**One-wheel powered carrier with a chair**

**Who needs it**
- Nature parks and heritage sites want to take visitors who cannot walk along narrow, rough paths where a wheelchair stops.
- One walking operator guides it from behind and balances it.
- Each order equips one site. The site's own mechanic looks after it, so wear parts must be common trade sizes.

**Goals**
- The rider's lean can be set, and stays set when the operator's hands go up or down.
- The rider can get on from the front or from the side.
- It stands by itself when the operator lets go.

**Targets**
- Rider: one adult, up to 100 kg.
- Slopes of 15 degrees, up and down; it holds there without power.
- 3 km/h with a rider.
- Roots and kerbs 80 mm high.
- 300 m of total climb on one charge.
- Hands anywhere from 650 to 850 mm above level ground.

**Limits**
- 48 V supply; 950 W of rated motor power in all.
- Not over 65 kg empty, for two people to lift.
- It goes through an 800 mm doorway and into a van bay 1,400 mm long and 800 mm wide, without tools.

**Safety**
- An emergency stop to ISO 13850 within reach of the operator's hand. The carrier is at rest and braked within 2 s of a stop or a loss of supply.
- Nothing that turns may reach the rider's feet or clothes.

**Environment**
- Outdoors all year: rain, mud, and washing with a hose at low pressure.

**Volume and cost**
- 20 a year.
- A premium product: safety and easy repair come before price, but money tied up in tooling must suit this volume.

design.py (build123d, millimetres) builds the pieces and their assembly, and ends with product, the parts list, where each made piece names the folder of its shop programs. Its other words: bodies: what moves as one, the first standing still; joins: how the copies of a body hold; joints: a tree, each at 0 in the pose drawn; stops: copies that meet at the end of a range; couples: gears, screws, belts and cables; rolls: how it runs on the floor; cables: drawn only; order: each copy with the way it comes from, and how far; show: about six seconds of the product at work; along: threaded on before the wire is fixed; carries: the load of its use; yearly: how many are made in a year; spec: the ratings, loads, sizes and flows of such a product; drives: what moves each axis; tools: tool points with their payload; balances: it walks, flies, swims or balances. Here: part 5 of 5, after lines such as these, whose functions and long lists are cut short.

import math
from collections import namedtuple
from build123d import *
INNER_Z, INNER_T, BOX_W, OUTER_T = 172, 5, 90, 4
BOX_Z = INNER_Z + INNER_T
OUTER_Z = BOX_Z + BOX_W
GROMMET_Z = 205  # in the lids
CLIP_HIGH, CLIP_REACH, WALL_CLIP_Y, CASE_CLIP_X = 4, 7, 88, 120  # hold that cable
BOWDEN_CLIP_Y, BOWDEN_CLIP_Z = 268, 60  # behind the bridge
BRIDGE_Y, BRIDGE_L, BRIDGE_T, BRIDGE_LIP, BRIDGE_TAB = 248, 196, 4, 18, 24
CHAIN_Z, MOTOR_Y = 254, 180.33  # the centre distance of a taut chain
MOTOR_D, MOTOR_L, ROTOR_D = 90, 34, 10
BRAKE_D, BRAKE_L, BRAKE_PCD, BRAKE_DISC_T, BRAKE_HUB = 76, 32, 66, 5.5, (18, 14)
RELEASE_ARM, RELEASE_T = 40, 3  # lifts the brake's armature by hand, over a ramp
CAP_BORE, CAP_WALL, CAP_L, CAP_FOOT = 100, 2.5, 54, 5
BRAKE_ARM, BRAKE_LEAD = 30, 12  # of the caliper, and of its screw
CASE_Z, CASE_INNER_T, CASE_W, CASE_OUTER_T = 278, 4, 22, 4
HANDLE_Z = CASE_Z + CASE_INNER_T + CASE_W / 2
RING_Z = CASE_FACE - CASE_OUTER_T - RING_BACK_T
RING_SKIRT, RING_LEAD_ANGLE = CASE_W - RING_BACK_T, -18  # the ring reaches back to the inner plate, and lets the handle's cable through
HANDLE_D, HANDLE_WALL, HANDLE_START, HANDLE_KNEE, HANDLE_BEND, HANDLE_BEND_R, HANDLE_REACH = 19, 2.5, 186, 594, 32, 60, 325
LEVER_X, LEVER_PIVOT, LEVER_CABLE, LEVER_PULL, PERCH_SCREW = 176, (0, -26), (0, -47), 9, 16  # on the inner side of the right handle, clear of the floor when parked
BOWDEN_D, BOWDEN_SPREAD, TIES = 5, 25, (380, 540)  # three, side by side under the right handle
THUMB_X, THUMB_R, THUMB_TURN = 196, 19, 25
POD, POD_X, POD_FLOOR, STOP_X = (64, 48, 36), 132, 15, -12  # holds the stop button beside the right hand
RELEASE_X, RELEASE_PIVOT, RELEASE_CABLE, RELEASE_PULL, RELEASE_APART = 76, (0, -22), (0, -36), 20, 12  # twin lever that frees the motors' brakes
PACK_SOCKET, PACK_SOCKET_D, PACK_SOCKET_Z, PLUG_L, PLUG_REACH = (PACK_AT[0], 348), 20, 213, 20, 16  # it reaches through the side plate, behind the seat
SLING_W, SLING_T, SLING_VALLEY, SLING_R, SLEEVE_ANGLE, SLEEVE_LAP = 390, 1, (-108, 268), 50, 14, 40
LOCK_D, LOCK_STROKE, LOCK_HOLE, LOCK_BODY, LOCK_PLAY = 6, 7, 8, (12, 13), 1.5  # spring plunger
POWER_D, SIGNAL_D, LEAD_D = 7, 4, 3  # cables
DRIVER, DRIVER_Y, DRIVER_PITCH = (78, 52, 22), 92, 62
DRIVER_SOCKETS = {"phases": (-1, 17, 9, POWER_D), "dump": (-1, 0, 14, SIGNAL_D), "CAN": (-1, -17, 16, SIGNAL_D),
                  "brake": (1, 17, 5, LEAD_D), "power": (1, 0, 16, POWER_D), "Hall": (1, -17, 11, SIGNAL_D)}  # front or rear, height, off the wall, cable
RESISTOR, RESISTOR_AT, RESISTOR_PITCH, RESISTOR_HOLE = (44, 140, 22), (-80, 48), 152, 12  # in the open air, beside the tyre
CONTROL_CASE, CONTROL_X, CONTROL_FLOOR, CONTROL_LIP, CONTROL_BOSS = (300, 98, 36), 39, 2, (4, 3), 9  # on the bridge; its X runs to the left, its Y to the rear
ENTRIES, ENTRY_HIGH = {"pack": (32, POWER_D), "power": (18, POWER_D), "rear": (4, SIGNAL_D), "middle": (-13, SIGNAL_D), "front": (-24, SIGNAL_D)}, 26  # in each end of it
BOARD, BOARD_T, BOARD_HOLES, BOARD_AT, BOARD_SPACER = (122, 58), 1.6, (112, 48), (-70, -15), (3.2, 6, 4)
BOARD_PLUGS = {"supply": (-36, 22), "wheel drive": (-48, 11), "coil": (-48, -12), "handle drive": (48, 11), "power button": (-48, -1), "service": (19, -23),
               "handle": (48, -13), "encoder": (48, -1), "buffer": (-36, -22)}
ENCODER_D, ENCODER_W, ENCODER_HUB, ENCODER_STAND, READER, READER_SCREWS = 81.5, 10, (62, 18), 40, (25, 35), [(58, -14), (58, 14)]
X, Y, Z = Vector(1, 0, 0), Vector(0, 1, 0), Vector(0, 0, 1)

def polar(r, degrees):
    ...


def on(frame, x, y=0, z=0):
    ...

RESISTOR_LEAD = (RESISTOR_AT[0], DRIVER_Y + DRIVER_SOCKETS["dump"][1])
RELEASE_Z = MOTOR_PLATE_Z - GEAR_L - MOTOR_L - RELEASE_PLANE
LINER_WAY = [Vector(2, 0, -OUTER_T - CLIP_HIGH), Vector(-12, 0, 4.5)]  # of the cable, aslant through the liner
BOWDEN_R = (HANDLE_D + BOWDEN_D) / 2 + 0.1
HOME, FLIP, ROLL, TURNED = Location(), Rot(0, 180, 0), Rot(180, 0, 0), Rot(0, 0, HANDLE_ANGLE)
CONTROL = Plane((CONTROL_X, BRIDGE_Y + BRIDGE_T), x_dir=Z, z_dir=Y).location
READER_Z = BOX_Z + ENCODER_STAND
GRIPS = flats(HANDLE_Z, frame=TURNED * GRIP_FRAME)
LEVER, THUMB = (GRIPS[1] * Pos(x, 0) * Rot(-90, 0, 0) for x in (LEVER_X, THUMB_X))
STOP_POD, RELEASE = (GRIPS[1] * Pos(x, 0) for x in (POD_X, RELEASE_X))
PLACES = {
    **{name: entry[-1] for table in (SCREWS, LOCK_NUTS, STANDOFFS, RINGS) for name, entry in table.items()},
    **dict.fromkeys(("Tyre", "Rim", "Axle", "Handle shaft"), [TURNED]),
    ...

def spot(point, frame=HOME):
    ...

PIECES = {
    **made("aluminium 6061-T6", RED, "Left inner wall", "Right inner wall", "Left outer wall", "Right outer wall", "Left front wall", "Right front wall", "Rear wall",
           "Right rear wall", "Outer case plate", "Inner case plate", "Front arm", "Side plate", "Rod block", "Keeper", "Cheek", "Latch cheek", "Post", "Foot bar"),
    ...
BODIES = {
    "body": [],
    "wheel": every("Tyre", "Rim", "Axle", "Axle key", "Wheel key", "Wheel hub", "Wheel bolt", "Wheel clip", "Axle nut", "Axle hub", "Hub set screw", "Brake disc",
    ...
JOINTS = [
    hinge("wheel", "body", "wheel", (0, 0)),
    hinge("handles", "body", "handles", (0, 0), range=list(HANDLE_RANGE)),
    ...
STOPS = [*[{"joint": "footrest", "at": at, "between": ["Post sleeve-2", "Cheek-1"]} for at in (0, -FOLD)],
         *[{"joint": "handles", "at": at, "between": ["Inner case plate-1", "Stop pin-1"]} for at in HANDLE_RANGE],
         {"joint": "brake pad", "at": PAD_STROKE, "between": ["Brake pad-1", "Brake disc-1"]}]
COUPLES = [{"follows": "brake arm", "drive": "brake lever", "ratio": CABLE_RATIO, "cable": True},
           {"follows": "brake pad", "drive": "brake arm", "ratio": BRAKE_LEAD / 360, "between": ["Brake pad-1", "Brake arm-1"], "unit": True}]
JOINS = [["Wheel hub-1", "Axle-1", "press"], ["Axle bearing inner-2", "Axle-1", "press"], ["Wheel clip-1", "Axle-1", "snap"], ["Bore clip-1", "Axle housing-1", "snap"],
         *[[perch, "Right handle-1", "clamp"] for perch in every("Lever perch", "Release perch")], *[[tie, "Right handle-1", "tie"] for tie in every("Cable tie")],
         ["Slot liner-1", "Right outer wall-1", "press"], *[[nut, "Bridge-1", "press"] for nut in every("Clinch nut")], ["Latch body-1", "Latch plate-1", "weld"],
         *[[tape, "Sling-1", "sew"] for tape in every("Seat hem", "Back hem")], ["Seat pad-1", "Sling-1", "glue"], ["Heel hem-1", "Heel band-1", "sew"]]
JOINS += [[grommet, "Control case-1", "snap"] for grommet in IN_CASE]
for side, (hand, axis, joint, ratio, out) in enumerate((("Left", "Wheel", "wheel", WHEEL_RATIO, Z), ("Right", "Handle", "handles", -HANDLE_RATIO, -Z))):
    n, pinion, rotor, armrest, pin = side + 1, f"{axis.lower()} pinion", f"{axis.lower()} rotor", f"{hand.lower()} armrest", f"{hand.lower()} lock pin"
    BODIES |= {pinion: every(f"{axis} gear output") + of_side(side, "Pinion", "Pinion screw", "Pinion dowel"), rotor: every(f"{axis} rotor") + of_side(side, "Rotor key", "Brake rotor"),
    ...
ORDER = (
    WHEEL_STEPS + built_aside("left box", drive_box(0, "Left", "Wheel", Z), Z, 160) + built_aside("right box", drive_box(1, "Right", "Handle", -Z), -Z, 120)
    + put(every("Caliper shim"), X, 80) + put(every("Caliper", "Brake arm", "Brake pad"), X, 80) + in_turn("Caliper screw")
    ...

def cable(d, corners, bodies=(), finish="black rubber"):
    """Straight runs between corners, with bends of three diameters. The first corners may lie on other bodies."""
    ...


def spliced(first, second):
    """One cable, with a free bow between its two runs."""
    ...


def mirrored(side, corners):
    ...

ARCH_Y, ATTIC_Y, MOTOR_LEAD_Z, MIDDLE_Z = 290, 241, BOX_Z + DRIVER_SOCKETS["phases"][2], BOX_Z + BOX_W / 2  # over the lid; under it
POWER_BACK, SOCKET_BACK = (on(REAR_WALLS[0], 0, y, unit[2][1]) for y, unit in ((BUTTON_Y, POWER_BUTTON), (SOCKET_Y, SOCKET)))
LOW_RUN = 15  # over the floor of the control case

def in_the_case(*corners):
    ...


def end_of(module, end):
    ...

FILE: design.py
def from_plug(name):
    plug = on(PLACES["Controller board"][0], *BOARD_PLUGS[name], BOARD_T)
    return [plug, Vector(plug.X, CONTROL.position.Y + ENTRY_HIGH, plug.Z)]


def into_the_box(side, entry, corners, attic=ATTIC_Y):
    """Out of the control case, and in an arch through the lid."""
    x, y, end = CONTROL_X + ENTRIES[entry][0], CONTROL.position.Y + ENTRY_HIGH, CONTROL_CASE[0] / 2
    return mirrored(side, [(x, y, end - 10), (x, y, end + 10), (x, ARCH_Y, GROMMET_Z), (x, attic, GROMMET_Z), *corners])


def into_socket(side, name, x):
    """The right driver lies the other way up."""
    end, y, z, _ = DRIVER_SOCKETS[name]
    return [(end * reach, DRIVER_Y + side * y, BOX_Z + z) for reach in (x, DRIVER[0] / 2)]


def round_the_motor(r, angle, z=MOTOR_LEAD_Z):
    return Vector(0, MOTOR_Y, z) + polar(r, angle)


def from_the_pack(side):
    z, y = PACK_SOCKET_Z - PLUG_L, ENTRIES["pack"][0]
    return mirrored(side, [(x, PACK_SOCKET[1], z) for x in (PACK_SOCKET[0] + PLUG_REACH, CONTROL_X + y)]) + in_the_case((side * z, y), (end_of("Contactor", side), y))


def on_the_handle(*corners):
    return [on(TURNED, *Vector(p) - Z * HANDLE_Z) for p in corners]


def bowden(lane, lever, start, loop, arm):
    """Under the right handle, then in a slack loop to the body; lane: 1 on the inner side, -1 on the outer."""
    y, z, _ = polar(BOWDEN_R, 180 - lane * BOWDEN_SPREAD)
    fixed = [*start, on(GRIPS[1], 14, y, z), *on_the_handle((HANDLE_KNEE - 20, y, z), (330, y, z), (255, -36, 1.2 * z), (185, -37, 1.2 * z),
                                                            polar(156 - 8 * lane, -58) + Z * 1.2 * z)]
    return cable(BOWDEN_D, fixed + loop, [lever] + ["handles"] * (len(fixed) - 1) + ["body"] * (len(loop) - 1) + [arm])


def from_the_release(blade):
    return [on(PLACES[blade][0], x, RELEASE_CABLE[1]) for x in (0, -40)]


def into_the_cap(side, x):
    return [(reach, MOTOR_Y - RELEASE_ARM, side * RELEASE_Z) for reach in (x, CAP_BORE / 4, 0)]


# The handle's cable runs inside the right handle, and winds and unwinds round the bearing housing, inside the hub ring.
CLIPPED, COIL_R, COIL_Z = CASE_W / 2 - CLIP_HIGH, 46, RING_Z - RING_SKIRT / 2
HANDLE_LEAD = [on(STOP_POD, 0, POD_FLOOR), on(STOP_POD, 0, -4.7), on(GRIPS[1], 60)]
HANDLE_LEAD += on_the_handle((HANDLE_KNEE, 0), (HANDLE_KNEE - 60, 0, 4.7), (155, 0, 4.7), (135, 0, CLIPPED), (105, 0, CLIPPED),
                             *[polar(r, RING_LEAD_ANGLE - a) + Z * (HANDLE_Z - COIL_Z) for r, a in ((80, 0), (COIL_R - 3, 0), (COIL_R + 3, 40), (COIL_R, 60))])
HANDLE_COIL = ([polar(COIL_R + more, a) - Z * COIL_Z for more, a in ((0, 228), (3, 208), (3, 170), (3, 135), (6, 101))]
               + [on(PLACES["Slot liner"][0], *p) for p in LINER_WAY[::-1]] + [Vector(0, 108, CLIP_HIGH - OUTER_Z)])
ARM_END, CLIP_X = on(PLACES["Brake arm"][0], BRAKE_ARM), BRIDGE_L / 2 + CLIP_HIGH
LIVE = "red rubber"

# Rails: 48 V, 50 A at the peak, from two packs in parallel, each with its own 20 A fuse and plug, through the contactor to both drivers, on silicone cable 2 x 2.5 mm2;
# 24 V, 2.5 A, from the converter behind the 5 A fuse, which the power button switches on, for the board, the drivers' logic, the brakes (0.6 A each) and the contactor's coil;
# 5 V, 0.5 A, and 3.3 V, 0.2 A, made on the board for the thumb control, the encoder, the CAN bus, the processor and its tilt sensor.
# Each motor has its phases, Hall sensors and brake on its own driver; the wheel's driver lowers its current as the winding's thermistor gets hot.
# Each dump resistor takes 630 W at 54.6 V, and 200 W for long; the charger stops at 4.1 V a cell, so that the packs take the rest of a long descent.
# The stop button breaks RUN, as a loss of supply does. Both drivers then ramp down in 1 s; after 1.5 s a timer without software cuts the contactor and lets the
# brakes fall in. The buffer carries the 24 V through that time. Stop button, lean rocker and thumb control share the handle's cable of eight cores.
# The only socket outside charges the packs through the 5 A fuse; the service plug is on the board. No two plugs of different use are alike. Each cable holds both poles.
CABLES = [
    cable(SIGNAL_D, in_the_case((60, 10), (60, -3), (end_of("Small fuse", -1), -3)), finish=LIVE),  # packs to the small fuse
    cable(SIGNAL_D, in_the_case(*[(x, y, LOW_RUN) for x, y in ((end_of("Small fuse", 1), -3), (135, -3), (135, -30), (end_of("Converter", 1), -30))]), finish=LIVE),
    cable(SIGNAL_D, in_the_case((end_of("Small fuse", 1), ENTRIES["rear"][0]))
          + into_the_box(1, "rear", [(49, 205, 210), (49, SOCKET_BACK.Y - 5, 214), SOCKET_BACK]), finish=LIVE),  # charging
    cable(SIGNAL_D, from_plug("supply") + in_the_case((15, -37), (40, -37, LOW_RUN), (end_of("Converter", -1), -37, LOW_RUN))),  # 24 V and enable
    cable(LEAD_D, from_plug("buffer") + in_the_case((5, 7), (5, 24, LOW_RUN), (end_of("Buffer", 1), 24, LOW_RUN))),
    cable(LEAD_D, from_plug("coil") + in_the_case((40, -3), (40, 10))),
    cable(SIGNAL_D, from_plug("power button") + into_the_box(1, "middle", [(47, 215, MIDDLE_Z), (47, POWER_BACK.Y - 2, MIDDLE_Z), POWER_BACK])),
    cable(SIGNAL_D, from_plug("encoder") + into_the_box(-1, "middle", [(46, 226, 226), (80, 206, 230), (84, 130, 232), (84, 60, 226), (53, 44, READER_Z + 5),
                                                                       (53, READER[1] / 2, READER_Z + 5)])),
    cable(LEAD_D, [on(GRIPS[1], x, -y) for x, y in ((THUMB_X, THUMB_R), (THUMB_X, 30), (POD_X + 24, 30), (POD_X + 24, POD_FLOOR))], ["handles"] * 4),  # thumb control
    spliced(cable(SIGNAL_D, HANDLE_LEAD, ["handles"] * len(HANDLE_LEAD)),
            cable(SIGNAL_D, HANDLE_COIL + (from_plug("handle") + into_the_box(-1, "rear", [(80, 214, 220), (84, 112, 220), (0, 108, 225)]))[::-1])),
    bowden(1, "brake lever", [on(LEVER, *LEVER_CABLE), on(LEVER, -60, LEVER_CABLE[1]), on(GRIPS[1], 40, -8, 16)],
           [(146, -30, -180), (140, 85, -150)] + [ARM_END + Y * 75, ARM_END], "brake arm"),
    bowden(0, "wheel release lever", from_the_release("Release blade"), [(156, -37, -173), (160, 200, -160), (CLIP_X, BOWDEN_CLIP_Y, -90), (CLIP_X, BOWDEN_CLIP_Y, 90),
                                                           (120, 215, RELEASE_Z), *into_the_cap(1, 120)], "wheel release arm"),
    bowden(-1, "handle release lever", from_the_release("Release trigger"), [(166, -44, -166), (176, 110, -140), *into_the_cap(-1, 130)], "handle release arm"),
]
for side, drive in ((1, "wheel drive"), (-1, "handle drive")):
    CABLES += [cable(POWER_D, from_the_pack(side), finish=LIVE),
               cable(POWER_D, in_the_case((end_of("Contactor", side), ENTRIES["power"][0]))
                     + into_the_box(side, "power", [(82, 208, 202), (86, 145, 200), *into_socket(side, "power", 90)]), finish=LIVE),
               cable(SIGNAL_D, from_plug(drive) + into_the_box(side, "front", [(-73, ATTIC_Y, GROMMET_Z), (-86, 140, 200), *into_socket(side, "CAN", 90)]))]  # CAN, RUN and 24 V
    CABLES += [cable(d, mirrored(side, corners)) for d, corners in (
        (POWER_D, [round_the_motor(MOTOR_D / 2 - 1, 190), round_the_motor(81, 190), *into_socket(side, "phases", 87)]),
        (SIGNAL_D, [round_the_motor(MOTOR_D / 2 - 1, 350), round_the_motor(81, 350), *into_socket(side, "Hall", 82)]),
        (LEAD_D, [*[round_the_motor(r, 315, z) for r, z in ((BRAKE_D / 2, 140), (CAP_BORE / 2 - 2.5, 140), (CAP_BORE / 2 - 2.5, MOTOR_LEAD_Z))],
                  *into_socket(side, "brake", 72)]),
        (SIGNAL_D, [(*RESISTOR_LEAD, INNER_Z), *into_socket(side, "dump", -RESISTOR_AT[0])]))]

product = {
    "name": "One-wheel powered carrier with a chair",
    "yearly": 20,
    "pieces": PIECES,
    "bodies": BODIES,
    "joins": JOINS,  # the grommets are squeezed in, and the sling's laps are sewn to the sling itself
    "joints": JOINTS,
    "stops": STOPS,
    "couples": COUPLES,
    # Wheel: 1.9 of the motor's 2.4 N m, and 5.2 at the driver's limit, x 20 x 3 at 90%; 4.3 km/h, held to 3 with a rider. Its brake holds 120 N m; 15 degrees ask 90.
    # Handles: the gearbox's 67 N m, and 137 of its 176 at the driver's limit, x 3 at 97%. Both motors run at 3000 rpm.
    "drives": [{"joint": "wheel", "by": ["Wheel motor-1", "Wheel rotor-1"], "rated": 103, "peak": 280, "speed": 300, "brake": True},
               {"joint": "handles", "by": ["Handle motor-1", "Handle rotor-1"], "rated": 195, "peak": 400, "speed": 37, "brake": True}],
    "tools": [{"on": "Sling-1", "at": spot(Vector(SLING_VALLEY) + Y * 20), "payload_kg": 100}],
    "carries": [{"on": ["Sling-1"], "newtons": 1000}],
    "rolls": {"along": [0, -1, 0], "wheels": [["wheel", "Tyre-1"]], "driven_by": "wheel"},
    "balances": True,  # an operator balances it at the handles, and parks it on them, leaning back 25 to 35 degrees
    "cables": CABLES,
    "order": ORDER,
    "show": [{"move": {"wheel": 200, "handles": -20}, "seconds": 1.4}, {"move": {"wheel": 400, "handles": 28}, "seconds": 1.7},
             {"move": {"wheel": 480, "handles": 0}, "seconds": 1}, {"move": {"footrest pin": LOCK_STROKE, "left lock pin": LOCK_STROKE}, "seconds": 0.2},
             {"move": {"footrest": -70}, "seconds": 0.7}, {"move": {"footrest": 0, "left armrest": 80}, "seconds": 1},
             {"move": {"left armrest": 0}, "seconds": 0.7}, {"move": {"footrest pin": 0, "left lock pin": 0}, "seconds": 0.2}],
    "spec": {"grams": 50000, "volts": 48, "watts": 950},
}
